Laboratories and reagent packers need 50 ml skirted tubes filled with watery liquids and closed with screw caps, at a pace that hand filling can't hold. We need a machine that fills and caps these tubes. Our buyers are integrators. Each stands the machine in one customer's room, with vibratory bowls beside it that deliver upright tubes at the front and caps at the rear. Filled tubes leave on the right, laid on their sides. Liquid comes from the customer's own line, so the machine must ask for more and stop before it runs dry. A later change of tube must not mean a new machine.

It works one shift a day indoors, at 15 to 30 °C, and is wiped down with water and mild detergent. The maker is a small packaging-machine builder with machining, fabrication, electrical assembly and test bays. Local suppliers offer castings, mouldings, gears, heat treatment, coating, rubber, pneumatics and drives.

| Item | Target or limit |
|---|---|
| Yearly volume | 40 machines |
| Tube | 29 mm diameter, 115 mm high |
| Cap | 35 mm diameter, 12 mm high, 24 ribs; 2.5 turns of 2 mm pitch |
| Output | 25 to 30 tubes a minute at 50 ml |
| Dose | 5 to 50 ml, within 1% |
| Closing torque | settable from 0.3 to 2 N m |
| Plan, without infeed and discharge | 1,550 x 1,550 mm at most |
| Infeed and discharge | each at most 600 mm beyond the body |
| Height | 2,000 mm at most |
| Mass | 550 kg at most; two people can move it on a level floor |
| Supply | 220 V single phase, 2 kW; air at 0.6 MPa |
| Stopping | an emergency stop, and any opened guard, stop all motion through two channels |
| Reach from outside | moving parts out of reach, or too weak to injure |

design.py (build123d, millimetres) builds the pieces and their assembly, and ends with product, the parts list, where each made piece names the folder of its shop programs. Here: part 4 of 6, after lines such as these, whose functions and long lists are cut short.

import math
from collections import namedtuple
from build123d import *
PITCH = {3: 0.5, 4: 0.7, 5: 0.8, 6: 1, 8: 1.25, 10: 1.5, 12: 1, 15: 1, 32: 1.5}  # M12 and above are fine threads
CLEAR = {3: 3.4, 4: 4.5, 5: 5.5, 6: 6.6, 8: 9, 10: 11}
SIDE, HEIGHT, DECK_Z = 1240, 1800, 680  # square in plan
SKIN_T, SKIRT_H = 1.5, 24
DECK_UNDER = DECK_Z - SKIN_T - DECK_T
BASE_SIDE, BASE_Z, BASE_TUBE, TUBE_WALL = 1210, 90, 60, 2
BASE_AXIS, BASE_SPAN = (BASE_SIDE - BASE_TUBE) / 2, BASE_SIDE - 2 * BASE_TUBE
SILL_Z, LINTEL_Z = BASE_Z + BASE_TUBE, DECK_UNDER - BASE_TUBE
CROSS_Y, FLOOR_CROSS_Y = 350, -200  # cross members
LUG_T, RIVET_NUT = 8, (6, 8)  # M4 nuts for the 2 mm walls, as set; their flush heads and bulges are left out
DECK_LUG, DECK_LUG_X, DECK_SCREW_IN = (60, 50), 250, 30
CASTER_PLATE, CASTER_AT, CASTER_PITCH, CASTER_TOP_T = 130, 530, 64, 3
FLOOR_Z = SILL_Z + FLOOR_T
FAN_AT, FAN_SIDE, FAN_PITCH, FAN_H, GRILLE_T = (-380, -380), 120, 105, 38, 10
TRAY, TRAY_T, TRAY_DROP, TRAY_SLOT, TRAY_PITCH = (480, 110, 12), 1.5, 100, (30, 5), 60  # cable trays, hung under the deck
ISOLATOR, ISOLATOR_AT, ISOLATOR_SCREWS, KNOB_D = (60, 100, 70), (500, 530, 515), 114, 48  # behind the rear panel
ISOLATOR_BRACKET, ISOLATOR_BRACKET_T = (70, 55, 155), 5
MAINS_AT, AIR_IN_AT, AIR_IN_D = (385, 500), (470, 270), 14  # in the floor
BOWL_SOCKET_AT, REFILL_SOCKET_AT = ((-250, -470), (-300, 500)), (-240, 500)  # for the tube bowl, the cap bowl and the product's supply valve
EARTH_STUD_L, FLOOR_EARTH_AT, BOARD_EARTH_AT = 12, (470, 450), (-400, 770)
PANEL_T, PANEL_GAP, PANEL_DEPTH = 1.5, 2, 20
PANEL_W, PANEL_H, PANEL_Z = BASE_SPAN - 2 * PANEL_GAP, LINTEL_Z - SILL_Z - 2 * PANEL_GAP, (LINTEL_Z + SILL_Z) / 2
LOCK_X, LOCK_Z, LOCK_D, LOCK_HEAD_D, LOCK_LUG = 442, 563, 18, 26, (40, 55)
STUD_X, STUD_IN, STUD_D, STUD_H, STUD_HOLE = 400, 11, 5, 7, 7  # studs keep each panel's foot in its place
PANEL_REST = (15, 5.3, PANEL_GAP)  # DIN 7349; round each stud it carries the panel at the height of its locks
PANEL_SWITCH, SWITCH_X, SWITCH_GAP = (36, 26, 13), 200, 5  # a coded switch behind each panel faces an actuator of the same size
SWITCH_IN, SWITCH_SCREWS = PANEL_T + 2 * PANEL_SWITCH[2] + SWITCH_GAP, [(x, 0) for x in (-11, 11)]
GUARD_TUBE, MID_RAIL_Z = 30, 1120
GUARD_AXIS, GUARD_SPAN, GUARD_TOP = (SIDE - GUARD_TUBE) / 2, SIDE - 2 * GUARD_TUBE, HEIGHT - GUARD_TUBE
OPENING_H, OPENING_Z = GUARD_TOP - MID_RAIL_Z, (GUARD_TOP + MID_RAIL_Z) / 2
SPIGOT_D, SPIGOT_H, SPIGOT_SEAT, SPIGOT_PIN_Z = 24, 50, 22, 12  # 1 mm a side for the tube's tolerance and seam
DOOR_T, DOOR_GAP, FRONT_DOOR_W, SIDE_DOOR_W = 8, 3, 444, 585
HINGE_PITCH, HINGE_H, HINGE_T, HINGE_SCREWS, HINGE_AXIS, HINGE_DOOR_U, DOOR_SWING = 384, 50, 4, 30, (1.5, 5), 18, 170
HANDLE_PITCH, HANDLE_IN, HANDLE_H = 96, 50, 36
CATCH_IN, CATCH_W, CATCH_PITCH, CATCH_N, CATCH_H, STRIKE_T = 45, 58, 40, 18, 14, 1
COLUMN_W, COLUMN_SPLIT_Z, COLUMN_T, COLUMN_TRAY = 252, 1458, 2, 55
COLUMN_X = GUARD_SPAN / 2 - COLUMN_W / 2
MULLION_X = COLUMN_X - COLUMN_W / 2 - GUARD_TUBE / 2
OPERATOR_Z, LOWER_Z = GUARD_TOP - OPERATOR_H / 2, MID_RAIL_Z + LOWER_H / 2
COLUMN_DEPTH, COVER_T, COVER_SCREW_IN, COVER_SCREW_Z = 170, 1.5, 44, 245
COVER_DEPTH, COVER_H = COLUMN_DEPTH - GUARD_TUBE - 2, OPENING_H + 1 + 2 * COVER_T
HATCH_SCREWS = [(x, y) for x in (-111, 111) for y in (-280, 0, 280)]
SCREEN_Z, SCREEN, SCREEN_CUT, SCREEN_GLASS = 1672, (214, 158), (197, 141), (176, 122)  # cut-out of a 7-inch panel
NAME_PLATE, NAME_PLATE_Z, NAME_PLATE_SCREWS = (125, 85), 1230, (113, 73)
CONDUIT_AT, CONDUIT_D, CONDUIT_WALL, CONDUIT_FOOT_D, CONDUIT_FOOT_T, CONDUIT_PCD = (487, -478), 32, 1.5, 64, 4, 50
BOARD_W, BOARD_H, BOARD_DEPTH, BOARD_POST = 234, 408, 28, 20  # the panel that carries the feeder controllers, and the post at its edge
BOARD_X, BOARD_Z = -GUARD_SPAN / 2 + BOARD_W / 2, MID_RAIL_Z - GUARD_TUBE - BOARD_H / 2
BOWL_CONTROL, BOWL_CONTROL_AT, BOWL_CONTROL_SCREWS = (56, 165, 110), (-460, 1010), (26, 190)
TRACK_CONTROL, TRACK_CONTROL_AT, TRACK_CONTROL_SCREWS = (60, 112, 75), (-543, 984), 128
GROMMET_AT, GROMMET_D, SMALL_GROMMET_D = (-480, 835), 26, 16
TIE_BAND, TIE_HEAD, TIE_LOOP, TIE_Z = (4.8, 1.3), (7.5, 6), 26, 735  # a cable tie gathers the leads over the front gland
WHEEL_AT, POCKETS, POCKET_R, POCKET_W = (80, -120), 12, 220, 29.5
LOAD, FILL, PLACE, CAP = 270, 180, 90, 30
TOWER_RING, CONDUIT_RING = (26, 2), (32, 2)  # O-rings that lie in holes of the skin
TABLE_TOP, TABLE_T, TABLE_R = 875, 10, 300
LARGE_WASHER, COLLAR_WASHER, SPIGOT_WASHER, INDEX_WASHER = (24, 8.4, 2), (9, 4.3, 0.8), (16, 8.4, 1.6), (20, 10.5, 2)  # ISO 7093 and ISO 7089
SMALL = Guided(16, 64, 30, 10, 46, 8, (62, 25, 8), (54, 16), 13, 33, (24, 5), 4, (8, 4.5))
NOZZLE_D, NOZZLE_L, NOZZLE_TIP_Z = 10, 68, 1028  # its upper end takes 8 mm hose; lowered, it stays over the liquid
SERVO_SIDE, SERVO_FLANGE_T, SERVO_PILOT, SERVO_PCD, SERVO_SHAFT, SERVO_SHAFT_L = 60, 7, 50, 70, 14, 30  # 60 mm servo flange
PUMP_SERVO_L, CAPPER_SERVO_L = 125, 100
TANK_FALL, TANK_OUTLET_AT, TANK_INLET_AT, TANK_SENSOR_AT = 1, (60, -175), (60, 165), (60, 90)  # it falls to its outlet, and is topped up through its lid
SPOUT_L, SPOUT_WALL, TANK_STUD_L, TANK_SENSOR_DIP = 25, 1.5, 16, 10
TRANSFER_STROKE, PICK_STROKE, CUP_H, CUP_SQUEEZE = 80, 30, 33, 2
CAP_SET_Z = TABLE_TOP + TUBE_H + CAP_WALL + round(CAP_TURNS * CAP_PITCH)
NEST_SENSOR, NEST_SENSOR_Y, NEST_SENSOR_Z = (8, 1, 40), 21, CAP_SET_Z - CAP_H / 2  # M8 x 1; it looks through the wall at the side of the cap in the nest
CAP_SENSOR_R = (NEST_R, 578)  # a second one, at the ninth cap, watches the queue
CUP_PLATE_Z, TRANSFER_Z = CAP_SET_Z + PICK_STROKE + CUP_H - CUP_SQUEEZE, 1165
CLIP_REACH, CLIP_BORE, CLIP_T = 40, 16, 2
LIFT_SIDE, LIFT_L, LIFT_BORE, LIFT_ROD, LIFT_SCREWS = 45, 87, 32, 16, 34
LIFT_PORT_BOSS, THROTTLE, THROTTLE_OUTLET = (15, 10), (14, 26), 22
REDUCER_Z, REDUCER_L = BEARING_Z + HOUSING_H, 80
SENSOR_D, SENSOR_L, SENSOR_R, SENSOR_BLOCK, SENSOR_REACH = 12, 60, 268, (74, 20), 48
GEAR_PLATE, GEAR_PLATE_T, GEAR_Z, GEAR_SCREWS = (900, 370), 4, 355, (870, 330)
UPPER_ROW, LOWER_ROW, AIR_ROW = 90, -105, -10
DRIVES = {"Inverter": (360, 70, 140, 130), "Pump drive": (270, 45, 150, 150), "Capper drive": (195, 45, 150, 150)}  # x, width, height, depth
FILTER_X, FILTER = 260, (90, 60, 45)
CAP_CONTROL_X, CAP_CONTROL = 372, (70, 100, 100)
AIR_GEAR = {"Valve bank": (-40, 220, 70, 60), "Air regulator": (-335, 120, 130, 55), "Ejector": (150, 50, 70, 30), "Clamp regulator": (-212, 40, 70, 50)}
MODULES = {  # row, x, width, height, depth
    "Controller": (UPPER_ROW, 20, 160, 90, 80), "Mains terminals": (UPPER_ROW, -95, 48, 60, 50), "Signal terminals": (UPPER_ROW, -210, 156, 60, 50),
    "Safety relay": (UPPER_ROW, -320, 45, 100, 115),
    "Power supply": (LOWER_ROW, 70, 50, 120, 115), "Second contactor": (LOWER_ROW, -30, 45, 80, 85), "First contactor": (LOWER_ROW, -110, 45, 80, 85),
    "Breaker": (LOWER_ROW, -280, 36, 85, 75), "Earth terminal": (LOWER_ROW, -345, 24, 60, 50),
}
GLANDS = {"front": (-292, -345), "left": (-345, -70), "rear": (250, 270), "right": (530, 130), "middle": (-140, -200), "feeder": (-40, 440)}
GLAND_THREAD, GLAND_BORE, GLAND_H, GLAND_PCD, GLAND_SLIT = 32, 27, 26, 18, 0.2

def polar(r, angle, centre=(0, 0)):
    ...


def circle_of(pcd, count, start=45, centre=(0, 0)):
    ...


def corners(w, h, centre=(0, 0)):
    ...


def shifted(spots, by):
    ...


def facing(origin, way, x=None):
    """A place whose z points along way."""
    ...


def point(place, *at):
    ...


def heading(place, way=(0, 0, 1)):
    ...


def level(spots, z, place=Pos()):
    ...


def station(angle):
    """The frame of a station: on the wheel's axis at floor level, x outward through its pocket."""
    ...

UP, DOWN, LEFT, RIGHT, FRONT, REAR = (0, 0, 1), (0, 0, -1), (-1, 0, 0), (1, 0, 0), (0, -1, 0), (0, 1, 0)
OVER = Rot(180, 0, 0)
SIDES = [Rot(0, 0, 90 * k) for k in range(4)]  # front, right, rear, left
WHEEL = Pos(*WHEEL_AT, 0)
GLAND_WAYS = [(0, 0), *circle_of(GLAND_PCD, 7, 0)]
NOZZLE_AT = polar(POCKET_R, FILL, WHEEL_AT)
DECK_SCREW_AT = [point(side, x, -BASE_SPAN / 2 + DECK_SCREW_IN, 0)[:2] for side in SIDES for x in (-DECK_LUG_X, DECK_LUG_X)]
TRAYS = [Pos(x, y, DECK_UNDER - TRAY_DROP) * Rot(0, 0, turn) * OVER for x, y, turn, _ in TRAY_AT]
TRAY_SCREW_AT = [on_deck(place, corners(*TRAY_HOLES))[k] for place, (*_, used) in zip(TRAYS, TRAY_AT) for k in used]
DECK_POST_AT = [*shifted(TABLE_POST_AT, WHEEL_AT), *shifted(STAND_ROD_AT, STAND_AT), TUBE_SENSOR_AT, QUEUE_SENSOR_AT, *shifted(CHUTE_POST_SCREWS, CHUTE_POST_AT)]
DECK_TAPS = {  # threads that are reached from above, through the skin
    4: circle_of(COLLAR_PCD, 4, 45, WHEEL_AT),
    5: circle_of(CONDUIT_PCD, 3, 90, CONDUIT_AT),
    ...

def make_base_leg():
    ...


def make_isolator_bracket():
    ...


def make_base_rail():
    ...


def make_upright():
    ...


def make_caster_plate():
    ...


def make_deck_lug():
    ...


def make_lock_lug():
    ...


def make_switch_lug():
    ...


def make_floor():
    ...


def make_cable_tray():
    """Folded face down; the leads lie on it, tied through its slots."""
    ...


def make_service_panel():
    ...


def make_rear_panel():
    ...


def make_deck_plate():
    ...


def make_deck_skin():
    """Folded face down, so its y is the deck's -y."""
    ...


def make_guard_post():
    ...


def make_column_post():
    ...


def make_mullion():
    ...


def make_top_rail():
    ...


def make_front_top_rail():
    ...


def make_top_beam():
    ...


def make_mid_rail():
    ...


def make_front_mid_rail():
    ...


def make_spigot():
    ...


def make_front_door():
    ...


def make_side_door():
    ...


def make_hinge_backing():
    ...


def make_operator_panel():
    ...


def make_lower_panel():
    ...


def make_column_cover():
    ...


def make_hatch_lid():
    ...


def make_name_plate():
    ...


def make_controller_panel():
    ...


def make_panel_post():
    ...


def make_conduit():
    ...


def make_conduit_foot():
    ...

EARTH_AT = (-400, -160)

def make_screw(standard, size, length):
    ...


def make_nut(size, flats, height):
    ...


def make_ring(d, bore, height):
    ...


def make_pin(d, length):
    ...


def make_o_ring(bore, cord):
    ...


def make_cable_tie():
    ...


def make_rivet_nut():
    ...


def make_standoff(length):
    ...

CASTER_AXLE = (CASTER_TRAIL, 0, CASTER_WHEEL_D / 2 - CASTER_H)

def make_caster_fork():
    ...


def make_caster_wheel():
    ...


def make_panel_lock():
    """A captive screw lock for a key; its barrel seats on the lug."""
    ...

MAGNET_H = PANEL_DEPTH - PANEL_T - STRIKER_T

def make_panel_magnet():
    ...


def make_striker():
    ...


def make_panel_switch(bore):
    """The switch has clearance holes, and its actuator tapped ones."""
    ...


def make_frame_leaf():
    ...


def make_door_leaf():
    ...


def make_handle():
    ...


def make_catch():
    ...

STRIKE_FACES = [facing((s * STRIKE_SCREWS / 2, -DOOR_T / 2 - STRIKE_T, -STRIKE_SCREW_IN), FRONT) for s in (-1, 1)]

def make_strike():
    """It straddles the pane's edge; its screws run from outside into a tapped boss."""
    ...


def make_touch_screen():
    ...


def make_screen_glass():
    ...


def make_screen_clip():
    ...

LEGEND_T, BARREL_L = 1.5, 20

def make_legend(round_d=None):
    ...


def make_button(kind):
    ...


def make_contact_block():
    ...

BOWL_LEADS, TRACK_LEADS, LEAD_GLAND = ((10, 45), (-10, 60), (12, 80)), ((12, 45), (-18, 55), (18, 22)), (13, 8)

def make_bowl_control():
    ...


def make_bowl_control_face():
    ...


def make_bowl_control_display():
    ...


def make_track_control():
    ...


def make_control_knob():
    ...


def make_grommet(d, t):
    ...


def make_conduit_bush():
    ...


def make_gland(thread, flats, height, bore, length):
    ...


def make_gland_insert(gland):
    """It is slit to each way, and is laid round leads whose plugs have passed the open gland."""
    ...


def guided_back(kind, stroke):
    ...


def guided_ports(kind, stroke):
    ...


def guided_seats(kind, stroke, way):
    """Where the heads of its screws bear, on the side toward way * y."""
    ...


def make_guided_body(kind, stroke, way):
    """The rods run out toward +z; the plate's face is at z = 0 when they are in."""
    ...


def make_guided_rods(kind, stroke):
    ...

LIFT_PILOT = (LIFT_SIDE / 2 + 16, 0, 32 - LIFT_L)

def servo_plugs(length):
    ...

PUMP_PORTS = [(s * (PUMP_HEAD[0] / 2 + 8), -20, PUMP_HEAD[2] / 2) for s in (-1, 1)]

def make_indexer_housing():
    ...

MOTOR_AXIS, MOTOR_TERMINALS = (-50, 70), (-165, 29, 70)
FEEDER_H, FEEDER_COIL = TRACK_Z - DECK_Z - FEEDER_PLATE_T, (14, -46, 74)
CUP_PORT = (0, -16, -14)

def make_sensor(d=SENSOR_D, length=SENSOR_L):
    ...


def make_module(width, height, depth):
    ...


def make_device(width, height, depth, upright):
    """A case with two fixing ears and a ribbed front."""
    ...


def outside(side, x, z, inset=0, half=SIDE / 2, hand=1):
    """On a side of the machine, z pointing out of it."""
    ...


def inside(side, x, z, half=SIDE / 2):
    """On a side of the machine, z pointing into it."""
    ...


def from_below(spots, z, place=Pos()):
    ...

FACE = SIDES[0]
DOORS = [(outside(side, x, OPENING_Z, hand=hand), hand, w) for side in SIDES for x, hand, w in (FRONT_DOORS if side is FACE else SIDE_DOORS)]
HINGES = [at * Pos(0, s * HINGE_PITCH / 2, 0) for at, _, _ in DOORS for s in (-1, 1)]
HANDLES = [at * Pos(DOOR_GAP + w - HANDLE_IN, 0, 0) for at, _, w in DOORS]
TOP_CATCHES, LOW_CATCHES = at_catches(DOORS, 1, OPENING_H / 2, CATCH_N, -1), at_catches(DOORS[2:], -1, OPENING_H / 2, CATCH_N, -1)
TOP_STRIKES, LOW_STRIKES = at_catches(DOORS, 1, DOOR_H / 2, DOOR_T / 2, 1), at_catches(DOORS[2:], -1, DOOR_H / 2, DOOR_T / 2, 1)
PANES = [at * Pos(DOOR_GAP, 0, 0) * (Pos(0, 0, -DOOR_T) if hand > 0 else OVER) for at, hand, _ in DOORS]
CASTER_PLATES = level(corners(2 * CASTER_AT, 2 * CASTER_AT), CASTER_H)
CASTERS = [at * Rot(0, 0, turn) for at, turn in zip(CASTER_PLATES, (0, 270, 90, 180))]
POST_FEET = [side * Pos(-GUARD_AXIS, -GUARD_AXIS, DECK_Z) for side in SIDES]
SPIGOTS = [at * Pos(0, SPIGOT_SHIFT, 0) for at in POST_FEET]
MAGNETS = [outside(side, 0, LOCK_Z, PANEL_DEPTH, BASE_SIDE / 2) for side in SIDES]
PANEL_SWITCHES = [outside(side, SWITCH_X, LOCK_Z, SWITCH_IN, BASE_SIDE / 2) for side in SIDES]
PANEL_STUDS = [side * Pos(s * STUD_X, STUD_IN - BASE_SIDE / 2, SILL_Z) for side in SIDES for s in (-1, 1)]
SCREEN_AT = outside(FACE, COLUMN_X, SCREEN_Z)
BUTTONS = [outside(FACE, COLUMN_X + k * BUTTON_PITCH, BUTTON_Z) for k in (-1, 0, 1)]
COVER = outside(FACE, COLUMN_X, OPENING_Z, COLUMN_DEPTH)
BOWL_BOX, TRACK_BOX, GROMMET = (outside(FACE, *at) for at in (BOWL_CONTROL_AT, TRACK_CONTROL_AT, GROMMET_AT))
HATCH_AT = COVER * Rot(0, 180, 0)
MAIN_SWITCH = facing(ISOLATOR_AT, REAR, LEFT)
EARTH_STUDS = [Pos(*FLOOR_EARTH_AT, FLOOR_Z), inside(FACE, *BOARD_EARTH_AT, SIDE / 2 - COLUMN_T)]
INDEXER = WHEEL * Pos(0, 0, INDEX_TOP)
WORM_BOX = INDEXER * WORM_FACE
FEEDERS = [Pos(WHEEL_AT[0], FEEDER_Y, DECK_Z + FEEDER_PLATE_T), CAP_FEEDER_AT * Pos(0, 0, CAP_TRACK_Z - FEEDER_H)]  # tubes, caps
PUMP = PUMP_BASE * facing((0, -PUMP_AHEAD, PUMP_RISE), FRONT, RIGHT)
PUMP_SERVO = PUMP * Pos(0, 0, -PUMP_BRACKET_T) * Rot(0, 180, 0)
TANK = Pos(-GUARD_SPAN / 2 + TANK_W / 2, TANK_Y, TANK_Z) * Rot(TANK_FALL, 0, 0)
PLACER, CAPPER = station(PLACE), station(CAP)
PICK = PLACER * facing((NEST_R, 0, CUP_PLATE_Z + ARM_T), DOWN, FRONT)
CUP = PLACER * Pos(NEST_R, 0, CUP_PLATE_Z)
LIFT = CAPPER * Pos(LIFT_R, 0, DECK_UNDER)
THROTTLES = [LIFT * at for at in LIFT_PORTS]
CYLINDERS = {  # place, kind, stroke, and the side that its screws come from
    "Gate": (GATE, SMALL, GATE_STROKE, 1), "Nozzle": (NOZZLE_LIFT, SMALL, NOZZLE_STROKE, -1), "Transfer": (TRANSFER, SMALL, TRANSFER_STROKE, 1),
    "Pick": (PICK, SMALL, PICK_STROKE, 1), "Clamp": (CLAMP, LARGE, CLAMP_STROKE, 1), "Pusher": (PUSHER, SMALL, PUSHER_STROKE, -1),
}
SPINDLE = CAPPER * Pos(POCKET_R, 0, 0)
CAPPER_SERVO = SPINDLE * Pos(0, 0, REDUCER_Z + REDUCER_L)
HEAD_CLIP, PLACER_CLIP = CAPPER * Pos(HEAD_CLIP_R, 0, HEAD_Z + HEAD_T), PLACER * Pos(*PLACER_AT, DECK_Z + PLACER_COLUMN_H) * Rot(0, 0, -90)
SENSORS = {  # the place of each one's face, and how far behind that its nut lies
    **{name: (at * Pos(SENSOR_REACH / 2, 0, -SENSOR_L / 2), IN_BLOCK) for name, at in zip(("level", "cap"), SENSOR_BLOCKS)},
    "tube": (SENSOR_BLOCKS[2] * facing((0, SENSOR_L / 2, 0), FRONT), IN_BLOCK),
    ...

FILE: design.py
CAP_EYES = [PLACER * facing((r, NEST_SENSOR_Y, NEST_SENSOR_Z), REAR, RIGHT) for r in CAP_SENSOR_R]  # nest, queue
GEAR_BACK = facing((0, CROSS_Y + GUARD_TUBE / 2, GEAR_Z), REAR, LEFT)
GEAR = GEAR_BACK * Pos(0, 0, GEAR_PLATE_T)
AIR = {name: GEAR_BACK * Pos(x, AIR_ROW, 0) * Rot(0, 180, 0) for name, (x, *_) in AIR_GEAR.items()}
TUBES = {"next tube": FILL + 60, "empty tube": FILL + 30, "filled tube": PLACE + 30, "capped tube": CAP + 30}  # the pockets that they stand in
TUBE_AT = [station(a) * Pos(POCKET_R, 0, TABLE_TOP) for a in TUBES.values()]
CAP_AT = TUBE_AT[-1] * Pos(0, 0, CAP_SET_Z - TABLE_TOP)

# ---------------------------------------------------------------- screws
# Those on turning, sliding and shaking metal go in with thread locker, which is kept off the panes, and all that pass through the deck with sealant; neither is among the joins
SCREWS = {
    "Caster screw": ("ISO4017", 6, 10), "Deck screw": ("ISO4762", 10, 25), "Post screw": ("ISO4762", 8, 35), "Trip bracket screw": ("ISO4762", 6, 16),
    "Spigot screw": ("ISO4762", 8, 40), "Guard screw": ("ISO7380", 5, 8), "Conduit screw": ("ISO7380", 5, 16), "Fan screw": ("ISO4762", 4, 55), "Grille screw": ("ISO4762", 4, 16),
    "Frame leaf screw": ("ISO7380", 4, 12), "Door leaf screw": ("ISO7380", 4, 16), "Strike screw": ("ISO7380", 4, 16), "Handle screw": ("ISO7380", 6, 16), "Catch screw": ("ISO7380", 4, 25),
    "Cover screw": ("ISO7380", 4, 10), "Hatch screw": ("ISO7380", 4, 10), "Name plate screw": ("ISO7380", 3, 6), "Controller screw": ("ISO7380", 4, 10), "Tray screw": ("ISO7380", 6, 10),
    "Indexer bolt": ("ISO4017", 10, 160), "Gearmotor screw": ("ISO4762", 8, 25), "Clutch screw": ("ISO4762", 8, 25), "Clutch set screw": ("ISO4026", 8, 20),
    "Flag set screw": ("ISO4026", 5, 12), "Wheel flag screw": ("ISO4026", 5, 12), "Dwell bracket screw": ("ISO4762", 6, 16), "Collar screw": ("ISO4762", 4, 16), "Hub set screw": ("ISO4026", 8, 12),
    "Wheel bolt": ("ISO4017", 8, 60), "Guide bolt": ("ISO4017", 8, 90), "Stripper screw": ("ISO7380", 6, 16), "Sensor rod screw": ("ISO4762", 8, 20),
    "Feeder plate screw": ("ISO4762", 8, 25), "Feeder screw": ("ISO4762", 6, 16), "Track screw": ("ISO10642", 6, 25),
    "Gate cylinder screw": ("ISO4762", 4, 35), "Gate screw": ("ISO7380", 5, 10), "Tie screw": ("ISO4762", 8, 25), "Block set screw": ("ISO4026", 6, 10),
    "Nozzle cylinder screw": ("ISO4762", 4, 35), "Arm screw": ("ISO4762", 5, 16), "Nozzle screw": ("ISO4762", 4, 10), "Bracket screw": ("ISO4762", 6, 16), "Pump servo screw": ("ISO4762", 5, 12),
    "Pump head screw": ("ISO4762", 5, 60), "Cap track screw": ("ISO4762", 6, 20), "Foot screw": ("ISO4762", 6, 25), "Foot set screw": ("ISO4026", 8, 8),
    "Shelf set screw": ("ISO4026", 8, 12), "Transfer cylinder screw": ("ISO4762", 4, 35), "Adapter screw": ("ISO4762", 5, 16),
    "Pick cylinder screw": ("ISO4762", 4, 35), "Cup plate screw": ("ISO4762", 5, 16), "Tower screw": ("ISO4762", 6, 25), "Lift cylinder screw": ("ISO4762", 5, 100),
    "Yoke screw": ("ISO4762", 8, 25), "Head plate screw": ("ISO4762", 8, 20), "Housing screw": ("ISO4762", 4, 25), "Reducer screw": ("ISO4762", 5, 16),
    "Capper servo screw": ("ISO4762", 5, 16), "Clamp cylinder screw": ("ISO4762", 5, 50), "Jaw screw": ("ISO7380", 5, 12), "Chute screw": ("ISO4017", 8, 25),
    "Gear plate screw": ("ISO7380", 5, 40), "Rail screw": ("ISO7380", 4, 6), "Drive screw": ("ISO4762", 4, 8), "Valve screw": ("ISO4762", 4, 8), "Earth screw": ("ISO7380", 5, 12),
    "Isolator screw": ("ISO4762", 4, 8), "Column screw": ("ISO4762", 6, 35), "Cap cover screw": ("ISO7380", 4, 10), "Clip screw": ("ISO4762", 6, 12),
    "Vee screw": ("ISO7380", 5, 16), "Clamp block screw": ("ISO4762", 8, 25), "Pusher cylinder screw": ("ISO4762", 4, 35), "Fork screw": ("ISO7380", 5, 12),
    "Panel switch screw": ("ISO7380", 4, 20), "Panel actuator screw": ("ISO7380", 4, 10),
    "Seat block screw": ("ISO10642", 5, 30), "Shield screw": ("ISO7380", 4, 20), "Shield post screw": ("ISO7380", 6, 20), "Sleeve screw": ("ISO7380", 4, 12),
}
placed = {}


def fit(name, piece, places):
    placed[name] = [(at * piece, at) for at in places]
    return [copy for copy, _ in placed[name]]


def screws(name, places):
    return fit(name, make_screw(*SCREWS[name]), places)


def guided(name):
    """A guided cylinder's body, its rods or its screws."""
    station_name, part = name.split(maxsplit=1)
    place, kind, stroke, way = CYLINDERS[station_name]
    if part == "cylinder screw":
        return screws(name, [place * seat for seat in guided_seats(kind, stroke, way)])
    return fit(name, make_guided_rods(kind, stroke) if part == "rods" else make_guided_body(kind, stroke, way), [place])


def under(name, grip):
    """The places that lie so far under the heads of those screws."""
    return [up(at, -grip) for _, at in placed[name]]


def sensors(name, *which):
    return fit(name, make_sensor(), [SENSORS[k][0] for k in which])


def sensor_nuts(*which):
    return [f"Sensor nut-{list(SENSORS).index(name) + 1}" for name in which]


def module(name):
    row, x, *size = MODULES[name]
    return fit(name, make_module(*size), [GEAR * Pos(x, row, 0)])


def drive_case(name):
    x, *size = DRIVES[name]
    return fit(name, make_device(*size, True), [GEAR * Pos(x, UPPER_ROW, 0)])


def air_case(name):
    return fit(name, make_device(*AIR_GEAR[name][1:], False), [AIR[name]])


def up(place, z):
    return place * Pos(0, 0, z)


# ---------------------------------------------------------------- cables and hoses
POWER, SIGNAL, ENCODER, AIR_HOSE, EARTH = (7, "black rubber"), (3.5, "grey plastic"), (6, "black rubber"), (4, "#1e50c8 plastic"), (3, "#7fae2a plastic")
WIRE, MAINS, LIQUID, WIDE_HOSE, MAIN_HOSE = (5, "black rubber"), (9, "black rubber"), (11.2, "white silicone"), (6, AIR_HOSE[1]), (8, AIR_HOSE[1])
CLAMP_HOSE = (AIR_HOSE[0], "#6eb4e1 plastic")
TRUNK_Y, TRUNK_Z, GAP_ROW, FOOT_ROW = 250, DECK_UNDER - TRAY_DROP + 4, -18, -188  # where the cables run inside the base
FRONT_LANE, TRAY_EDGE = -310, 130
CONDUIT_WAYS = [(0, 0), *circle_of(12, 4)]


def bends(d, body, points):
    """A cable's points and headings along straight runs, with the corners rounded."""
    points = [Vector(p) for p in points]
    ways = [(b - a).normalized() for a, b in zip(points, points[1:])]
    through = [(points[0], ways[0])]
    for before, corner, after, into, out in zip(points, points[1:], points[2:], ways, ways[1:]):
        room = min((corner - before).length * (0.95 if before is points[0] else 0.48), (after - corner).length * (0.95 if after is points[-1] else 0.48))
        back = min(max(8 * d * math.tan(math.radians(into.get_angle(out)) / 2), 2 * d), room)
        through += [(corner - into * back, into), (corner + out * back, out)]
    return [[body, [round(v, 1) for v in p], [round(v, 3) for v in way]] for p, way in (*through, (points[-1], ways[-1]))]


def cable(kind, points, moving=None):
    """moving: the body and the points of an end that travels; a free loop hangs between the two."""
    d, finish = kind
    return {"d": d, "finish": finish, "through": bends(d, "frame", points) + (bends(d, *moving) if moving else [])}


def terminal(name, end, dx=0, depth=30):
    """A terminal on the top (1) or bottom (-1) of a device on the gear plate, in the plate's frame."""
    if name in MODULES:
        row, x, _, height, _ = MODULES[name]
    elif name in DRIVES:
        row, (x, _, height, _) = UPPER_ROW, DRIVES[name]
    else:
        row, (x, height) = LOWER_ROW, (FILTER_X, FILTER[1]) if name == "Line filter" else (CAP_CONTROL_X, CAP_CONTROL[1])
    return (x + dx, row + end * height / 2, depth)


def jumper(kind, a, b, row=GAP_ROW):
    return cable(kind, [point(GEAR, *p) for p in (a, (a[0], row, a[2]), (b[0], row, b[2]), b)])


def valve(k, port):
    return point(AIR["Valve bank"], (k - 3.5) * 26, AIR_GEAR["Valve bank"][2] / 2, 25 + 20 * port)


def trunk(start, foot, lane=None, rise=0):
    """From the top of a device in the base to where the cable climbs through the deck."""
    z, y = TRUNK_Z + rise, min(TRUNK_Y, start[1] - 70)
    if foot[1] > y - 100:
        return [start, (*start[:2], z), (*foot, z)] if start[1] < CROSS_Y else [start, (*start[:2], z), (start[0], foot[1] - 50, z), (foot[0], foot[1] - 50, z), (*foot, z + 30)]
    lane = foot[0] if lane is None else lane
    return [start, (*start[:2], z), (start[0], y, z), (lane, y - 65, z), *([(lane, foot[1] + 80, z)] if lane != foot[0] else []), (*foot, z)]


def field(kind, start, gland, way, top, *points, lane=None, moving=None):
    """Along the trays, where signals and air lie above the power, up through a deck gland as far as top, and on to a station."""
    foot = shifted([GLAND_WAYS[way]], GLANDS[gland])[0]
    return cable(kind, [*trunk(start, foot, lane and lane + 7 * way, 7 * (kind not in (POWER, EARTH))), (*foot, top), *points], moving)


def into(place, at, way, lead=40):
    """The straight end of a cable that enters a plug or fitting, which points along way."""
    return [point(place, *(Vector(at) + Vector(way) * lead)), point(place, *at)]


def air_port(name, k, lead):
    place, kind, stroke, _ = CYLINDERS[name]
    return into(place, guided_ports(kind, stroke)[k], RIGHT, lead)


def reed_lead(name, lead):
    place, kind, stroke, way = CYLINDERS[name]
    return into(place, (0, way * (kind.t / 2 - 5), guided_back(kind, stroke)), DOWN, lead)


def top_of(name, dx=0, depth=30):
    return point(GEAR, *terminal(name, 1, dx, depth))


def column_cable(kind, start, way, end):
    """Up the conduit, to the back of the screen or of a button."""
    foot = shifted([CONDUIT_WAYS[way]], CONDUIT_AT)[0]
    return cable(kind, [*trunk(start, foot, 490 + 5 * way, 7), (*foot, end[2] - 150), (end[0], foot[1], end[2]), end])


def door_switch_loop():
    """Both channels run through all eight switches, from the stop button and back to it."""
    def end(k, s, out=0):
        at, hand, w = DOORS[k]
        return point(at, DOOR_GAP + w - CATCH_IN + s * hand * (CATCH_W / 2 + out), hand * (OPENING_H - CATCH_H) / 2, -CATCH_N)

    hole, block = Vector(point(COVER, 0, COVER_H / 2, COLUMN_DEPTH / 2)), Vector(point(BUTTONS[2], 0, 0, -COLUMN_T - 45))
    def lead(dx):
        return [block + (dx, 0, 0), block + (dx, 38, 0), hole + (dx, 0, -100), hole + (dx, 0, 24)]

    return [
        cable(SIGNAL, [*lead(-2), (MULLION_X - 40, hole.Y, hole.Z + 24), end(1, 1, 230), end(1, 1)]),
        cable(SIGNAL, [*lead(2), (GUARD_SPAN / 2 - 60, hole.Y + 130, hole.Z + 24), end(2, -1, 150), end(2, -1)]),
        *[cable(SIGNAL, [end(k, 1), end(k + 1, -1)]) for k in (0, 2, 4, 6)],
        *[cable(SIGNAL, [end(k, 1), end(k, 1, 430), end((k + 1) % 8, -1, 300), end((k + 1) % 8, -1)]) for k in (3, 5, 7)],
    ]

def panel_switch_leads():
    """Both channels also run from the safety relay through the switches of the base panels."""
    def end(k, s, out=0, back=0):
        return point(PANEL_SWITCHES[k], s * (PANEL_SWITCH[0] / 2 + out), 0, PANEL_SWITCH[2] / 2 - back)

    def lead(k, s):
        return [end(k, s), end(k, s, 25), end(k, s, 70, 44)]

    to_rear, to_right = (top_of("Safety relay", dx, 50) for dx in (6, -6))
    return [
        cable(SIGNAL, [to_rear, (*to_rear[:2], LOCK_Z), (to_rear[0], 535, LOCK_Z), *lead(2, -1)[::-1]]),
        cable(SIGNAL, [to_right, (*to_right[:2], LOCK_Z), (535, to_right[1], LOCK_Z), *lead(1, 1)[::-1]]),
        *[cable(SIGNAL, [*lead(k, 1), end(k, 1, 317, 44), *lead((k + 1) % 4, -1)[::-1]]) for k in (2, 3)],
    ]


def wiring():
    def bowl_lead(k):
        return into(BOWL_BOX, (BOWL_LEADS[k][0], -BOWL_CONTROL[1] / 2 - LEAD_GLAND[1], BOWL_LEADS[k][1]), FRONT, 45)

    def track_lead(k):
        return into(TRACK_BOX, (TRACK_LEADS[k][0], -TRACK_CONTROL[1] / 2 - LEAD_GLAND[1], TRACK_LEADS[k][1]), FRONT, 45)

    def sensor_plug(name, lead=40):
        return into(SENSORS[name][0], (0, 0, SENSOR_L), UP, lead)

    def to_head(x, y, end):
        """Up through the clip on the head plate, so that the plug takes neither weight nor flexing."""
        return ("capper", [point(HEAD_CLIP, CLIP_REACH + x, y, -40), (*point(HEAD_CLIP, CLIP_REACH + x, y, 0)[:2], end[2]), end])

    def over_placer(k):
        """Up through the clip on the placer's column, and over into a hanging loop."""
        x, y = polar(4, 45 + 90 * k, (CLIP_REACH, 0))
        return [point(PLACER_CLIP, x, y, -90), point(PLACER_CLIP, x, y, 55), point(PLACER_CLIP, x, y - 75, 55), point(PLACER_CLIP, x, y - 75, 10)]

    def to_socket(start, socket):
        row = point(GEAR, 0, GAP_ROW, 0)[2]
        return [start, (*start[:2], row), (*socket, row), (*socket, FLOOR_Z + 10)]

    def behind(place, depth):
        return point(place, 0, 0, -depth)

    def through_grommet(x, y):
        return [point(GROMMET, x, y, -60), point(GROMMET, x, y, 45)]

    def down_to(start, *points):
        return [start, (*start[:2], TRUNK_Z), (start[0], TRAY_EDGE, TRUNK_Z), *points]

    def air_line(name, x=0, depth=20, lead=50):
        return into(AIR[name], (x, -AIR_GEAR[name][2] / 2, depth), FRONT, lead)

    def to_cap_feeder(kind, points, way, top, *end):
        """Over the control gear, and up through the gland beside the cap track."""
        foot = shifted([GLAND_WAYS[way]], GLANDS["feeder"])[0]
        return cable(kind, [*points, (*points[-1][:2], LINTEL_Z - 15), (*foot, LINTEL_Z - 15), (*foot, top), *end])

    def feeder_plug(k):
        return into(FEEDERS[k], (FEEDER_COIL[0] + 38, 13, FEEDER_COIL[2]), RIGHT, 45)

    def from_isolator(start, name, dx):
        end = point(GEAR, *terminal(name, -1, dx, 40))
        return [start, (*start[:2], FLOOR_Z + 20), (*end[:2], FLOOR_Z + 20), end]

    def lug(place):
        """The lead leaves its ring terminal sideways, and lifts off the sheet."""
        return [point(place, 45, 0, 14), point(place, 20, 0, 2), point(place, 5, 0, 2)]

    fan, to_floor = (FAN_AT[0] + FAN_SIDE / 2, FAN_AT[1], FLOOR_Z + 20), point(GEAR, *terminal("Earth terminal", -1, -6, 40))
    cord, earth, feed = (point(MAIN_SWITCH, x, -ISOLATOR[1] / 2, ISOLATOR[2] / 2) for x in (-15, 0, 15))
    bowl_way = shifted([GLAND_WAYS[7]], GLANDS["front"])[0]
    vacuum, dump, stage = (point(AIR[name], 0, AIR_GEAR[name][2] / 2, 20) for name in ("Ejector", "Air regulator", "Clamp regulator"))
    cap_output = [point(GEAR, *at) for at in (terminal("Cap bowl control", 1, 20, 85), (CAP_CONTROL_X + 20, GAP_ROW, 85), (CAP_CONTROL_X + 100, GAP_ROW, 85))]
    lift_ports = [*[into(at, (THROTTLE_OUTLET, 0, THROTTLE[1] / 2), RIGHT, 60) for at in THROTTLES], [point(LIFT, LIFT_PILOT[0] + 45, 70, LIFT_PILOT[2]), *into(LIFT, LIFT_PILOT, RIGHT, 45)]]
    return [
        # supply and earth
        cable(MAINS, [(MAINS_AT[0], SIDE / 2 + 100, MAINS[0] / 2), (*MAINS_AT, MAINS[0] / 2), (*MAINS_AT, 240), (*cord[:2], 380), cord]),
        cable(POWER, from_isolator(feed, "Breaker", 0)),
        cable(EARTH, from_isolator(earth, "Earth terminal", 6)),
        cable(EARTH, [top_of("Earth terminal", 6, 16), point(GEAR, MODULES["Earth terminal"][1] + 6, -45, 16), point(GEAR, EARTH_AT[0], -45, 16), *lug(GEAR * Pos(*EARTH_AT, 0) * Rot(0, 0, 90))]),
        cable(EARTH, [to_floor, (*to_floor[:2], FLOOR_Z + 40), *lug(EARTH_STUDS[0] * Rot(0, 0, 180))]),
        field(EARTH, top_of("Earth terminal", -6, 36), "front", 6, 730, (BOARD_EARTH_AT[0], -540, 705), *lug(EARTH_STUDS[1] * Rot(0, 0, -90)), lane=FRONT_LANE),
        jumper(WIRE, terminal("Breaker", 1, 0, 12), terminal("Line filter", 1, 0, 12), GAP_ROW - 10),
        jumper(WIRE, terminal("Line filter", 1, -25), terminal("Power supply", 1, 15)),
        jumper(WIRE, terminal("Line filter", 1, 25, 22), terminal("First contactor", 1, 12, 22)),
        jumper(WIRE, terminal("First contactor", -1, 0, 50), terminal("Second contactor", -1, 0, 50), FOOT_ROW + 15),
        *[jumper(WIRE, terminal("Second contactor", 1, 12, depth), terminal(name, -1, 8, depth)) for name, depth in zip((*DRIVES, "Mains terminals"), (62, 54, 46, 38))],
        # 24 V, stop circuit and signals
        *[jumper(SIGNAL, terminal("Power supply", 1, -15, depth), terminal(name, -1, -12, depth), GAP_ROW + 10) for name, depth in (("Controller", 60), ("Safety relay", 70), ("Signal terminals", 16))],
        *[jumper(SIGNAL, terminal("Safety relay", -1, 12, depth), terminal(name, 1, -12, depth), GAP_ROW - 10) for name, depth in (("First contactor", 58), ("Second contactor", 66))],
        *[jumper(SIGNAL, terminal("Controller", -1, 60, depth), terminal(name, -1, -12, depth), GAP_ROW + 12) for name, depth in zip(DRIVES, (42, 34, 26))],
        jumper(ENCODER, terminal("Controller", -1, -60), terminal("Signal terminals", -1, 60), GAP_ROW + 25),
        cable(ENCODER, [top_of("Controller", -20), (*top_of("Controller", -20)[:2], TRUNK_Z), (*valve(7, 1)[:2], TRUNK_Z), valve(7, 1)]),
        cable(SIGNAL, [top_of("Controller", 70), (*top_of("Controller", 70)[:2], TRUNK_Z), (vacuum[0] - 15, vacuum[1], TRUNK_Z), (vacuum[0] - 15, *vacuum[1:])]),
        jumper(SIGNAL, terminal("Safety relay", -1, 0, 74), terminal("Controller", -1, -40, 62), GAP_ROW + 20),
        cable(SIGNAL, [top_of("Safety relay", 12), (*top_of("Safety relay", 12)[:2], TRUNK_Z), (*dump[:2], TRUNK_Z), dump]),
        cable(SIGNAL, [top_of("Controller", -45), (*top_of("Controller", -45)[:2], TRUNK_Z), (*stage[:2], TRUNK_Z), stage]),
        cable(SIGNAL, down_to(top_of("Controller", 20, 50), *sensor_plug("wheel", 60))),
        cable(SIGNAL, down_to(top_of("Controller", 76, 50), (-150, 60, FLOOR_Z + 20), (-250, *fan[1:]), fan)),
        cable(SIGNAL, down_to(top_of("Controller", 10, 50), (-30, 90, 280), *sensor_plug("dwell", 60))),
        column_cable(ENCODER, top_of("Controller", -70, 50), 0, behind(SCREEN_AT, 39)),
        *[column_cable(SIGNAL, start, way, behind(at, COLUMN_T + 45)) for start, way, at in zip((top_of("Signal terminals", -60), top_of("Signal terminals", -70), top_of("Safety relay")), (2, 3, 1), BUTTONS)],
        column_cable(SIGNAL, top_of("Safety relay", -12), 4, point(BUTTONS[0], 6, -12, -COLUMN_T - 45)),
        *door_switch_loop(),
        *panel_switch_leads(),
        # motors
        cable(POWER, down_to(top_of("Inverter", 10, 60), (-400, -150, 500), *into(WORM_BOX, MOTOR_TERMINALS[:1] + (40, MOTOR_TERMINALS[2]), LEFT, 200))),
        *[field(kind, top_of("Pump drive", dx, 60), "left", way, point(PUMP_SERVO, *plug)[2] - 120, *into(PUMP_SERVO, plug, RIGHT, 70))
          for kind, dx, way, plug in zip((POWER, ENCODER), (10, -10), (6, 3), servo_plugs(PUMP_SERVO_L))],
        *[field(kind, top_of("Capper drive", dx, 60), "right", way, 860, moving=to_head(0, y, point(CAPPER_SERVO, *plug)))
          for kind, dx, way, y, plug in zip((POWER, ENCODER), (10, -10), (0, 2), (-3.5, 3.5), servo_plugs(CAPPER_SERVO_L))],
        field(EARTH, top_of("Earth terminal", 0, 20), "right", 1, 860, moving=to_head(-5.5, 0, point(SPINDLE, SERVO_SIDE / 2, 0, REDUCER_Z + REDUCER_L - 12))),
        # feeders
        field(POWER, top_of("Mains terminals", 12), "front", 0, 800, *through_grommet(4, -3), *bowl_lead(0), lane=FRONT_LANE),
        field(POWER, top_of("Mains terminals", -12), "front", 5, 780, *through_grommet(-4, -3), *track_lead(0), lane=FRONT_LANE),
        cable(POWER, [*track_lead(1)[::-1], (-335, -655, 790), (-130, -490, 820), (140, -470, 825), *feeder_plug(0)]),
        cable(POWER, [(*BOWL_SOCKET_AT[0], FLOOR_Z + 10), (*BOWL_SOCKET_AT[0], 300), (*bowl_way, 500), (*bowl_way, 820), *through_grommet(0, 4), *bowl_lead(1)]),
        jumper(WIRE, terminal("Mains terminals", -1, -12, 20), terminal("Cap bowl control", 1, -20, 20), GAP_ROW - 5),
        cable(POWER, to_socket(top_of("Cap bowl control", 0, 70), BOWL_SOCKET_AT[1])),
        to_cap_feeder(POWER, cap_output, 3, 770, *feeder_plug(1)),
        *[jumper(SIGNAL, terminal("Controller", -1, dx, depth), terminal("Cap bowl control", 1, 20, depth), GAP_ROW + 5) for dx, depth in ((30, 50), (20, 56))],
        field(SIGNAL, top_of("Controller", 40), "left", 0, 760, (-440, -440, 800), *through_grommet(6.5, 4), *bowl_lead(2)),
        field(SIGNAL, top_of("Controller", -5), "middle", 7, 770, (-215, -420, 785), (-440, -470, 800), *through_grommet(-6.5, 4), *track_lead(2)),
        cable(SIGNAL, to_socket(point(GEAR, *terminal("Controller", -1, 45, 60)), REFILL_SOCKET_AT)),
        # sensors and reed switches
        field(SIGNAL, top_of("Signal terminals", 66), "front", 4, 900, *sensor_plug("tube", 30), lane=FRONT_LANE),
        field(SIGNAL, top_of("Signal terminals", 58), "front", 1, 800, (-150, -530, 900), *sensor_plug("low queue", 40), lane=FRONT_LANE),
        field(SIGNAL, top_of("Signal terminals", -30), "middle", 1, 750, (-190, -400, 790), (-135, -560, 900), *sensor_plug("high queue", 40)),
        field(SIGNAL, top_of("Signal terminals", 10), "middle", 6, 780, (-150, -350, 820), *reed_lead("Gate", 50)),
        field(SIGNAL, top_of("Signal terminals", 2), "middle", 5, 750, point(WHEEL, -45, -90, 790), point(WHEEL, -45, -90, sensor_plug("seat")[0][2]), *sensor_plug("seat", 25)),
        field(SIGNAL, top_of("Signal terminals", -6), "middle", 4, 800, *reed_lead("Pusher", 90)),
        *[to_cap_feeder(SIGNAL, [top_of("Signal terminals", dx)], way, 900, *into(eye, (0, 0, NEST_SENSOR[2]), UP, 45)) for eye, dx, way in zip(CAP_EYES, (-22, -14), (6, 5))],
        field(SIGNAL, top_of("Controller", 30), "left", 5, 1165, *sensor_plug("tank", 30)),
        field(SIGNAL, top_of("Controller", 60), "left", 1, 1178, *sensor_plug("level", 35)),
        field(SIGNAL, top_of("Controller", 50), "left", 2, 900, (-335, -22, 1190), *reed_lead("Nozzle", 35)),
        field(SIGNAL, top_of("Signal terminals", 50), "right", 3, 1000, (500, -60, 1180), *sensor_plug("cap", 50)),
        field(SIGNAL, top_of("Signal terminals", 42), "rear", 2, 1100, (220, 380, TRANSFER_Z), *reed_lead("Transfer", 40)),
        field(SIGNAL, top_of("Signal terminals", 34), "rear", 5, 950, *over_placer(3), moving=("transfer", into(PICK, (SMALL.w / 2, 0, guided_back(SMALL, PICK_STROKE) + 3), RIGHT, 20))),
        field(SIGNAL, top_of("Signal terminals", 26), "right", 4, 900, *reed_lead("Clamp", 70)),
        cable(SIGNAL, down_to(top_of("Signal terminals", 18), *into(LIFT, (-LIFT_SIDE / 2, 0, -LIFT_L + 12), LEFT, 100))),
        # air
        cable(MAIN_HOSE, [(*AIR_IN_AT, SILL_Z - 20), (*AIR_IN_AT, 225), *air_line("Air regulator", 25)]),
        cable(MAIN_HOSE, [*air_line("Air regulator", -25)[::-1], *air_line("Valve bank", 80)]),
        cable(WIDE_HOSE, [*air_line("Valve bank", -80)[::-1], *air_line("Ejector")]),
        *[cable(WIDE_HOSE, [*air_line("Valve bank", x, 40, lead)[::-1], *air_line("Clamp regulator", port, 40, lead)]) for x, port, lead in ((100, -10, 40), (13, 10, 60))],
        *[field(WIDE_HOSE, valve(0, k), "front", 2 + k, 800, (-305, -365, 900 + 6 * k), (-262, -385, 985 + 8 * k), (-170, -420, 1012 + 8 * k), (-70 - 30 * k, -480, 975), *air_port("Gate", k, 45), lane=FRONT_LANE) for k in (0, 1)],
        *[field(AIR_HOSE, valve(1, k), "left", 4 + 3 * k, 900, *air_port("Nozzle", k, 50 + 10 * k)) for k in (0, 1)],
        *[field(AIR_HOSE, valve(2, k), "rear", 1 + 6 * k, 1100, *air_port("Transfer", 1 - k, 90)) for k in (0, 1)],
        *[field(AIR_HOSE, valve(3, k), "rear", 3 + k, 950, *over_placer(1 + k), moving=("transfer", air_port("Pick", k, 15))) for k in (0, 1)],
        field(AIR_HOSE, vacuum, "rear", 0, 950, *over_placer(0), moving=("pick", into(CUP, CUP_PORT, FRONT, 15))),
        *[field(CLAMP_HOSE, valve(4, k), "right", 5 + k, 880, (584 - 6 * k, 70, 975), (545, 20, 1050 - 8 * k), (440 + 25 * k, -130, 1000), *air_port("Clamp", k, 45)) for k in (0, 1)],
        *[field(AIR_HOSE, valve(6, k), "middle", 2 + k, 770 + 15 * k, (*air_port("Pusher", k, 50)[0][:2], 770 + 15 * k), *air_port("Pusher", k, 50)) for k in (0, 1)],
        *[cable(AIR_HOSE, [start, (*start[:2], TRUNK_Z + 7), (start[0], TRUNK_Y - 30, TRUNK_Z + 7), (330, TRUNK_Y - 30, TRUNK_Z + 7), (380, TRUNK_Y - 60, TRUNK_Z + 22), *port])
          for start, port in zip((valve(5, 0), valve(5, 1), valve(7, 0)), lift_ports)],
        # product: one hose runs from the tank through the pump's bed to the nozzle; the length in the bed is left out
        cable(LIQUID, [*into(TANK, (*TANK_OUTLET_AT, -SPOUT_L), DOWN, 60)[::-1], (-400, -237, 880), *into(PUMP, PUMP_PORTS[0], LEFT, 60)]),
        cable(LIQUID, [*into(PUMP, PUMP_PORTS[1], RIGHT, 45)[::-1], (-150, -237, 1065)], ("nozzle", [(-144, -170, 1160), (*NOZZLE_AT, 1160), (*NOZZLE_AT, NOZZLE_TIP_Z + NOZZLE_L)])),
    ]


# ---------------------------------------------------------------- copies, joins and steps
def copies(*names):
    """Names of all copies; "Base rail-3" stands for itself."""
    return [copy for name in names for copy in ([f"{name}-{k + 1}" for k in range(len(placed[name]))] if name in placed else [name])]


def some(name, first, last):
    return copies(name)[first - 1:last]


def copy_of(copy):
    name, _, k = copy.rpartition("-")
    return placed[name][int(k) - 1]


def joined(how, names, *others):
    """Each copy of the names with those of the others that it meets."""
    first = copies(*names.split(", "))
    boxes = {c: copy_of(c)[0].bounding_box(optimal=False) for c in (*first, *copies(*others))}

    def meet(a, b):
        gaps = [max(p - t, s - q) for p, q, s, t in zip(a.min, a.max, b.min, b.max)]
        return max(gaps) < 0.3 and sorted(gaps)[1] < -1

    return [[a, b, how] for a in first for b in copies(*others) if (a < b or b not in first) and meet(boxes[a], boxes[b])]


def put(names, way=UP, travel=60, **more):
    return [{"put": copies(*names.split(", ")) if isinstance(names, str) else names, "from": list(way), "travel": travel, **more}]


def axially(names, travel=None, sense=1):
    """Each copy comes in along its own axis; those that point the same way share a step."""
    steps = {}
    for copy in copies(*names.split(", ")) if isinstance(names, str) else names:
        steps.setdefault((copy.rpartition("-")[0] if travel is None else "", heading(copy_of(copy)[1], (0, 0, sense))), []).append(copy)
    return [step for (name, way), group in steps.items() for step in put(group, way, travel or SCREWS[name][2] + 5)]


def group(name, steps, way=UP, travel=100, **more):
    return [{"group": name, "steps": steps}, {"put": ["@" + name], **({} if "path" in more else {"from": list(way), "travel": travel}), **more}]


def thread(size, start, way, depth, male=False, pitch=None):
    end = Vector(start) + Vector(way) * depth
    return {"male": male, "d": size, "pitch": pitch or PITCH.get(size, 1.5), "from": list(start), "to": [round(v, 3) for v in end]}


def threads(size, places, depth, pitch=None):
    return [thread(size, point(at, 0, 0, 0), heading(at, DOWN), depth, pitch=pitch) for at in places]


if __name__ == "__main__":
    upright_y, mid_z, top_z = Rot(0, 0, 90), MID_RAIL_Z - GUARD_TUBE / 2, HEIGHT - GUARD_TUBE / 2
    low_z, high_z = BASE_Z + BASE_TUBE / 2, DECK_UNDER - BASE_TUBE / 2
    assembly = Compound(children=[
        # base
        *fit("Base leg", make_base_leg(), [side * Pos(-BASE_AXIS, -BASE_AXIS, BASE_Z) for side in SIDES]),  # Base leg
        *fit("Base rail", make_base_rail(), [*[side * Pos(0, -BASE_AXIS, z) for z in (low_z, high_z) for side in SIDES],
                                             Pos(0, FLOOR_CROSS_Y, low_z), Pos(0, CROSS_Y, low_z), Pos(0, CROSS_Y, high_z)]),  # Base rail
        *fit("Upright", make_upright(), level([(s * GEAR_SCREWS[0] / 2, CROSS_Y) for s in (-1, 1)], FLOOR_Z)),  # Upright
        *fit("Floor", make_floor(), [Pos(0, 0, SILL_Z)]),  # Floor
        *fit("Caster plate", make_caster_plate(), CASTER_PLATES),  # Caster plate
        *fit("Deck lug", make_deck_lug(), [side * Pos(s * DECK_LUG_X, -BASE_SPAN / 2, DECK_UNDER - LUG_T) for side in SIDES for s in (-1, 1)]),  # Deck lug
        *fit("Lock lug", make_lock_lug(), [inside(side, s * LOCK_X, LINTEL_Z, BASE_SIDE / 2 - PANEL_DEPTH) for side in SIDES for s in (-1, 0, 1)]),  # Lock lug
        *fit("Switch lug", make_switch_lug(), [inside(side, SWITCH_X, LINTEL_Z, BASE_SIDE / 2 - SWITCH_IN) for side in SIDES]),  # Switch lug
        *fit("Isolator bracket", make_isolator_bracket(), [Pos(ISOLATOR_AT[0], ISOLATOR_AT[1] - ISOLATOR_BRACKET_T, LINTEL_Z) * Rot(0, 180, 0)]),  # Isolator bracket
        *fit("Panel stud", make_pin(STUD_D, STUD_H), PANEL_STUDS),  # Panel stud
        *fit("Panel rest", make_ring(*PANEL_REST), PANEL_STUDS),  # Panel rest
        *fit("Caster fork", make_caster_fork(), CASTERS),  # Caster fork
        *fit("Caster wheel", make_caster_wheel(), [at * facing(CASTER_AXLE, REAR) for at in CASTERS]),  # Caster wheel
        *screws("Caster screw", [at for caster in CASTERS for at in from_below(corners(CASTER_PITCH, CASTER_PITCH), -CASTER_TOP_T, caster)]),  # Caster screw
        *fit("Service panel", make_service_panel(), [inside(side, 0, PANEL_Z, BASE_SIDE / 2) for side in (*SIDES[:2], SIDES[3])]),  # Service panel
        *fit("Rear panel", make_rear_panel(), [inside(SIDES[2], 0, PANEL_Z, BASE_SIDE / 2)]),  # Rear panel
        *fit("Panel lock", make_panel_lock(), [outside(side, s * LOCK_X, LOCK_Z, half=BASE_SIDE / 2) for side in SIDES for s in (-1, 1)]),  # Panel lock
        *fit("Panel magnet", make_panel_magnet(), MAGNETS),  # Panel magnet
        *fit("Striker", make_striker(), [up(at, MAGNET_H) for at in MAGNETS]),  # Striker
        *fit("Panel switch", make_panel_switch(CLEAR[4]), PANEL_SWITCHES),  # Panel switch
        *screws("Panel switch screw", [at for switch in PANEL_SWITCHES for at in level(SWITCH_SCREWS, PANEL_SWITCH[2], switch)]),  # Panel switch screw
        *fit("Panel actuator", make_panel_switch(4), [up(at, PANEL_SWITCH[2] + SWITCH_GAP) for at in PANEL_SWITCHES]),  # Panel actuator
        *screws("Panel actuator screw", [at for switch in PANEL_SWITCHES for at in level(SWITCH_SCREWS, SWITCH_IN, switch)]),  # Panel actuator screw
        *fit("Deck plate", make_deck_plate(), [Pos(0, 0, DECK_UNDER)]),  # Deck plate
        *fit("Deck skin", make_deck_skin(), [Pos(0, 0, DECK_Z) * OVER]),  # Deck skin
        *screws("Deck screw", from_below(DECK_SCREW_AT, DECK_UNDER - LUG_T)),  # Deck screw
        *screws("Post screw", from_below(DECK_POST_AT, DECK_UNDER)),  # Post screw
        *fit("Deck gland", make_gland(GLAND_THREAD, 38, GLAND_H, GLAND_BORE, 15), level(GLANDS.values(), DECK_Z)),  # Deck gland
        *fit("Front insert", make_gland_insert("front"), [Pos(*GLANDS["front"], DECK_Z)]),  # Front insert
        *fit("Left insert", make_gland_insert("left"), [Pos(*GLANDS["left"], DECK_Z)]),  # Left insert
        *fit("Rear insert", make_gland_insert("rear"), [Pos(*GLANDS["rear"], DECK_Z)]),  # Rear insert
        *fit("Right insert", make_gland_insert("right"), [Pos(*GLANDS["right"], DECK_Z)]),  # Right insert
        *fit("Middle insert", make_gland_insert("middle"), [Pos(*GLANDS["middle"], DECK_Z)]),  # Middle insert
        *fit("Feeder insert", make_gland_insert("feeder"), [Pos(*GLANDS["feeder"], DECK_Z)]),  # Feeder insert
        *fit("Cable tie", make_cable_tie(), [Pos(*GLANDS["front"], TIE_Z) * Rot(0, 0, -60)]),  # Cable tie
        *fit("Standoff", make_standoff(TRAY_DROP), level(TRAY_SCREW_AT, DECK_UNDER - TRAY_DROP)),  # Standoff
        *fit("Cable tray", make_cable_tray(), TRAYS),  # Cable tray
        *screws("Tray screw", from_below(TRAY_SCREW_AT, DECK_UNDER - TRAY_DROP - TRAY_T)),  # Tray screw
        # guard
        *fit("Spigot", make_spigot(), SPIGOTS),  # Spigot
        *fit("Spigot washer", make_ring(*SPIGOT_WASHER), [up(at, SPIGOT_SEAT) for at in SPIGOTS]),  # Spigot washer
        *screws("Spigot screw", [up(at, SPIGOT_SEAT + SPIGOT_WASHER[2]) for at in SPIGOTS]),  # Spigot screw
        *screws("Guard screw", [at * facing((0, GUARD_TUBE / 2, SPIGOT_PIN_Z), REAR) for at in POST_FEET]),  # Guard screw
        *fit("Guard post", make_guard_post(), [POST_FEET[0], *POST_FEET[2:]]),  # Guard post
        *fit("Column post", make_column_post(), [POST_FEET[1]]),  # Column post
        *fit("Mullion", make_mullion(), [Pos(MULLION_X, -GUARD_AXIS, MID_RAIL_Z)]),  # Mullion
        *fit("Front top rail", make_front_top_rail(), [Pos(0, -GUARD_AXIS, top_z)]),  # Front top rail
        *fit("Top rail", make_top_rail(), [side * Pos(0, -GUARD_AXIS, top_z) for side in SIDES[1:]]),  # Top rail
        *fit("Top beam", make_top_beam(), [Pos(0, 0, top_z) * upright_y]),  # Top beam
        *fit("Front mid rail", make_front_mid_rail(), [Pos(0, -GUARD_AXIS, mid_z)]),  # Front mid rail
        *fit("Mid rail", make_mid_rail(), [side * Pos(0, -GUARD_AXIS, mid_z) for side in SIDES[1:]]),  # Mid rail
        *fit("Front door", make_front_door(), PANES[:2]),  # Front door
        *fit("Side door", make_side_door(), PANES[2:]),  # Side door
        *fit("Frame leaf", make_frame_leaf(), HINGES),  # Frame leaf
        *fit("Door leaf", make_door_leaf(), HINGES),  # Door leaf
        *screws("Frame leaf screw", [at * Pos(-GUARD_TUBE / 2, s * HINGE_SCREWS / 2, HINGE_T) for at in HINGES for s in (-1, 1)]),  # Frame leaf screw
        *screws("Door leaf screw", [at * Pos(HINGE_DOOR_U, s * HINGE_SCREWS / 2, HINGE_T) for at in HINGES for s in (-1, 1)]),  # Door leaf screw
        *fit("Hinge backing", make_hinge_backing(), [at * Pos(HINGE_DOOR_U, 0, -DOOR_T) * OVER for at in HINGES]),  # Hinge backing
        *fit("Handle", make_handle(), HANDLES),  # Handle
        *screws("Handle screw", [at * Pos(0, s * HANDLE_PITCH / 2, -DOOR_T) * OVER for at in HANDLES for s in (-1, 1)]),  # Handle screw
        *fit("Door switch", make_catch(), TOP_CATCHES),  # Door switch
        *fit("Door catch", make_catch(), LOW_CATCHES),  # Door catch
        *screws("Catch screw", [at * Pos(s * CATCH_PITCH / 2, 0, CATCH_H) for at in (*TOP_CATCHES, *LOW_CATCHES) for s in (-1, 1)]),  # Catch screw
        *fit("Top strike", make_strike(), TOP_STRIKES),  # Top strike
        *fit("Low strike", make_strike(), LOW_STRIKES),  # Low strike
        *screws("Strike screw", [at * face for at in (*TOP_STRIKES, *LOW_STRIKES) for face in STRIKE_FACES]),  # Strike screw
        # control column
        *fit("Operator panel", make_operator_panel(), [inside(FACE, COLUMN_X, OPERATOR_Z)]),  # Operator panel
        *fit("Lower panel", make_lower_panel(), [inside(FACE, COLUMN_X, LOWER_Z)]),  # Lower panel
        *fit("Column cover", make_column_cover(), [COVER]),  # Column cover
        *screws("Cover screw", [COVER * facing((x, y, COLUMN_DEPTH - COVER_SCREW_IN), (x, 0, 0)) for x, y in corners(COLUMN_W + 2 * COVER_T, 2 * COVER_SCREW_Z)]),  # Cover screw
        *fit("Hatch lid", make_hatch_lid(), [HATCH_AT]),  # Hatch lid
        *screws("Hatch screw", level(HATCH_SCREWS, COVER_T, HATCH_AT)),  # Hatch screw

        *fit("Hatch nut", make_rivet_nut(), under("Hatch screw", COVER_T)),  # Hatch nut
        *fit("Name plate", make_name_plate(), [outside(FACE, COLUMN_X, NAME_PLATE_Z)]),  # Name plate
        *screws("Name plate screw", level(corners(*NAME_PLATE_SCREWS), 1, outside(FACE, COLUMN_X, NAME_PLATE_Z))),  # Name plate screw
        *fit("Name plate nut", make_nut(3, 5.5, 2.4), [at * OVER for at in under("Name plate screw", 1 + COLUMN_T)]),  # Name plate nut
        *fit("Touch screen", make_touch_screen(), [SCREEN_AT]),  # Touch screen
        *fit("Screen glass", make_screen_glass(), [SCREEN_AT]),  # Screen glass
        *fit("Screen clip", make_screen_clip(), [SCREEN_AT * Pos(x, y, 0) * Rot(0, 0, 180 * (x < 0)) for x, y in corners(SCREEN_CUT[0] - 1, 80)]),  # Screen clip
        *fit("Legend plate", make_legend(), BUTTONS[:2]),  # Legend plate
        *fit("Stop ring", make_legend(60), BUTTONS[2:]),  # Stop ring
        *fit("Start button", make_button("push"), [up(BUTTONS[0], LEGEND_T)]),  # Start button
        *fit("Selector", make_button("turn"), [up(BUTTONS[1], LEGEND_T)]),  # Selector
        *fit("Stop button", make_button("stop"), [up(BUTTONS[2], LEGEND_T)]),  # Stop button
        *fit("Make contacts", make_contact_block(), [up(at, -COLUMN_T) for at in BUTTONS[:2]]),  # Make contacts
        *fit("Break contacts", make_contact_block(), [up(BUTTONS[2], -COLUMN_T)]),  # Break contacts
        *fit("Conduit", make_conduit(), [Pos(*CONDUIT_AT, DECK_Z + CONDUIT_FOOT_T)]),  # Conduit
        *fit("Conduit foot", make_conduit_foot(), [Pos(*CONDUIT_AT, DECK_Z)]),  # Conduit foot
        *screws("Conduit screw", level(DECK_TAPS[5], DECK_Z + CONDUIT_FOOT_T)),  # Conduit screw
        *fit("Conduit O-ring", make_o_ring(*CONDUIT_RING), [Pos(*CONDUIT_AT, DECK_Z - SKIN_T / 2)]),  # Conduit O-ring
        # feeder controllers
        *fit("Controller panel", make_controller_panel(), [inside(FACE, BOARD_X, BOARD_Z)]),  # Controller panel
        *fit("Panel post", make_panel_post(), [Pos(BOARD_X + (BOARD_W + BOARD_POST) / 2, (BOARD_POST - SIDE) / 2, BOARD_Z - BOARD_H / 2)]),  # Panel post
        *fit("Bowl control", make_bowl_control(), [BOWL_BOX]),  # Bowl control
        *fit("Bowl control face", make_bowl_control_face(), [BOWL_BOX]),  # Bowl control face
        *fit("Bowl control display", make_bowl_control_display(), [BOWL_BOX]),  # Bowl control display
        *fit("Track control", make_track_control(), [TRACK_BOX]),  # Track control
        *fit("Control knob", make_control_knob(), level([(0, 26), (0, -16)], TRACK_CONTROL[2], TRACK_BOX)),  # Control knob
        *screws("Controller screw", [*level(corners(*BOWL_CONTROL_SCREWS), 2, BOWL_BOX), *level([(0, s * TRACK_CONTROL_SCREWS / 2) for s in (-1, 1)], 2, TRACK_BOX)]),  # Controller screw
        *fit("Rivet nut", make_rivet_nut(), [*under("Frame leaf screw", HINGE_T), *under("Catch screw", CATCH_H), *under("Cover screw", COVER_T), *under("Controller screw", 2)]),  # Rivet nut
        *fit("Grommet", make_grommet(GROMMET_D, COLUMN_T), [GROMMET]),  # Grommet
        *fit("Small grommet", make_grommet(SMALL_GROMMET_D, COVER_T), [COVER * facing((0, COVER_H / 2, COLUMN_DEPTH / 2), REAR)]),  # Small grommet
        *fit("Column grommet", make_grommet(GROMMET_D, COVER_T), [Pos(*CONDUIT_AT, OPENING_Z - COVER_H / 2 + COVER_T)]),  # Column grommet
        *fit("Conduit bush", make_conduit_bush(), [Pos(*CONDUIT_AT, DECK_Z)]),  # Conduit bush
        # index drive
        *fit("Indexer housing", make_indexer_housing(), [INDEXER]),  # Indexer housing
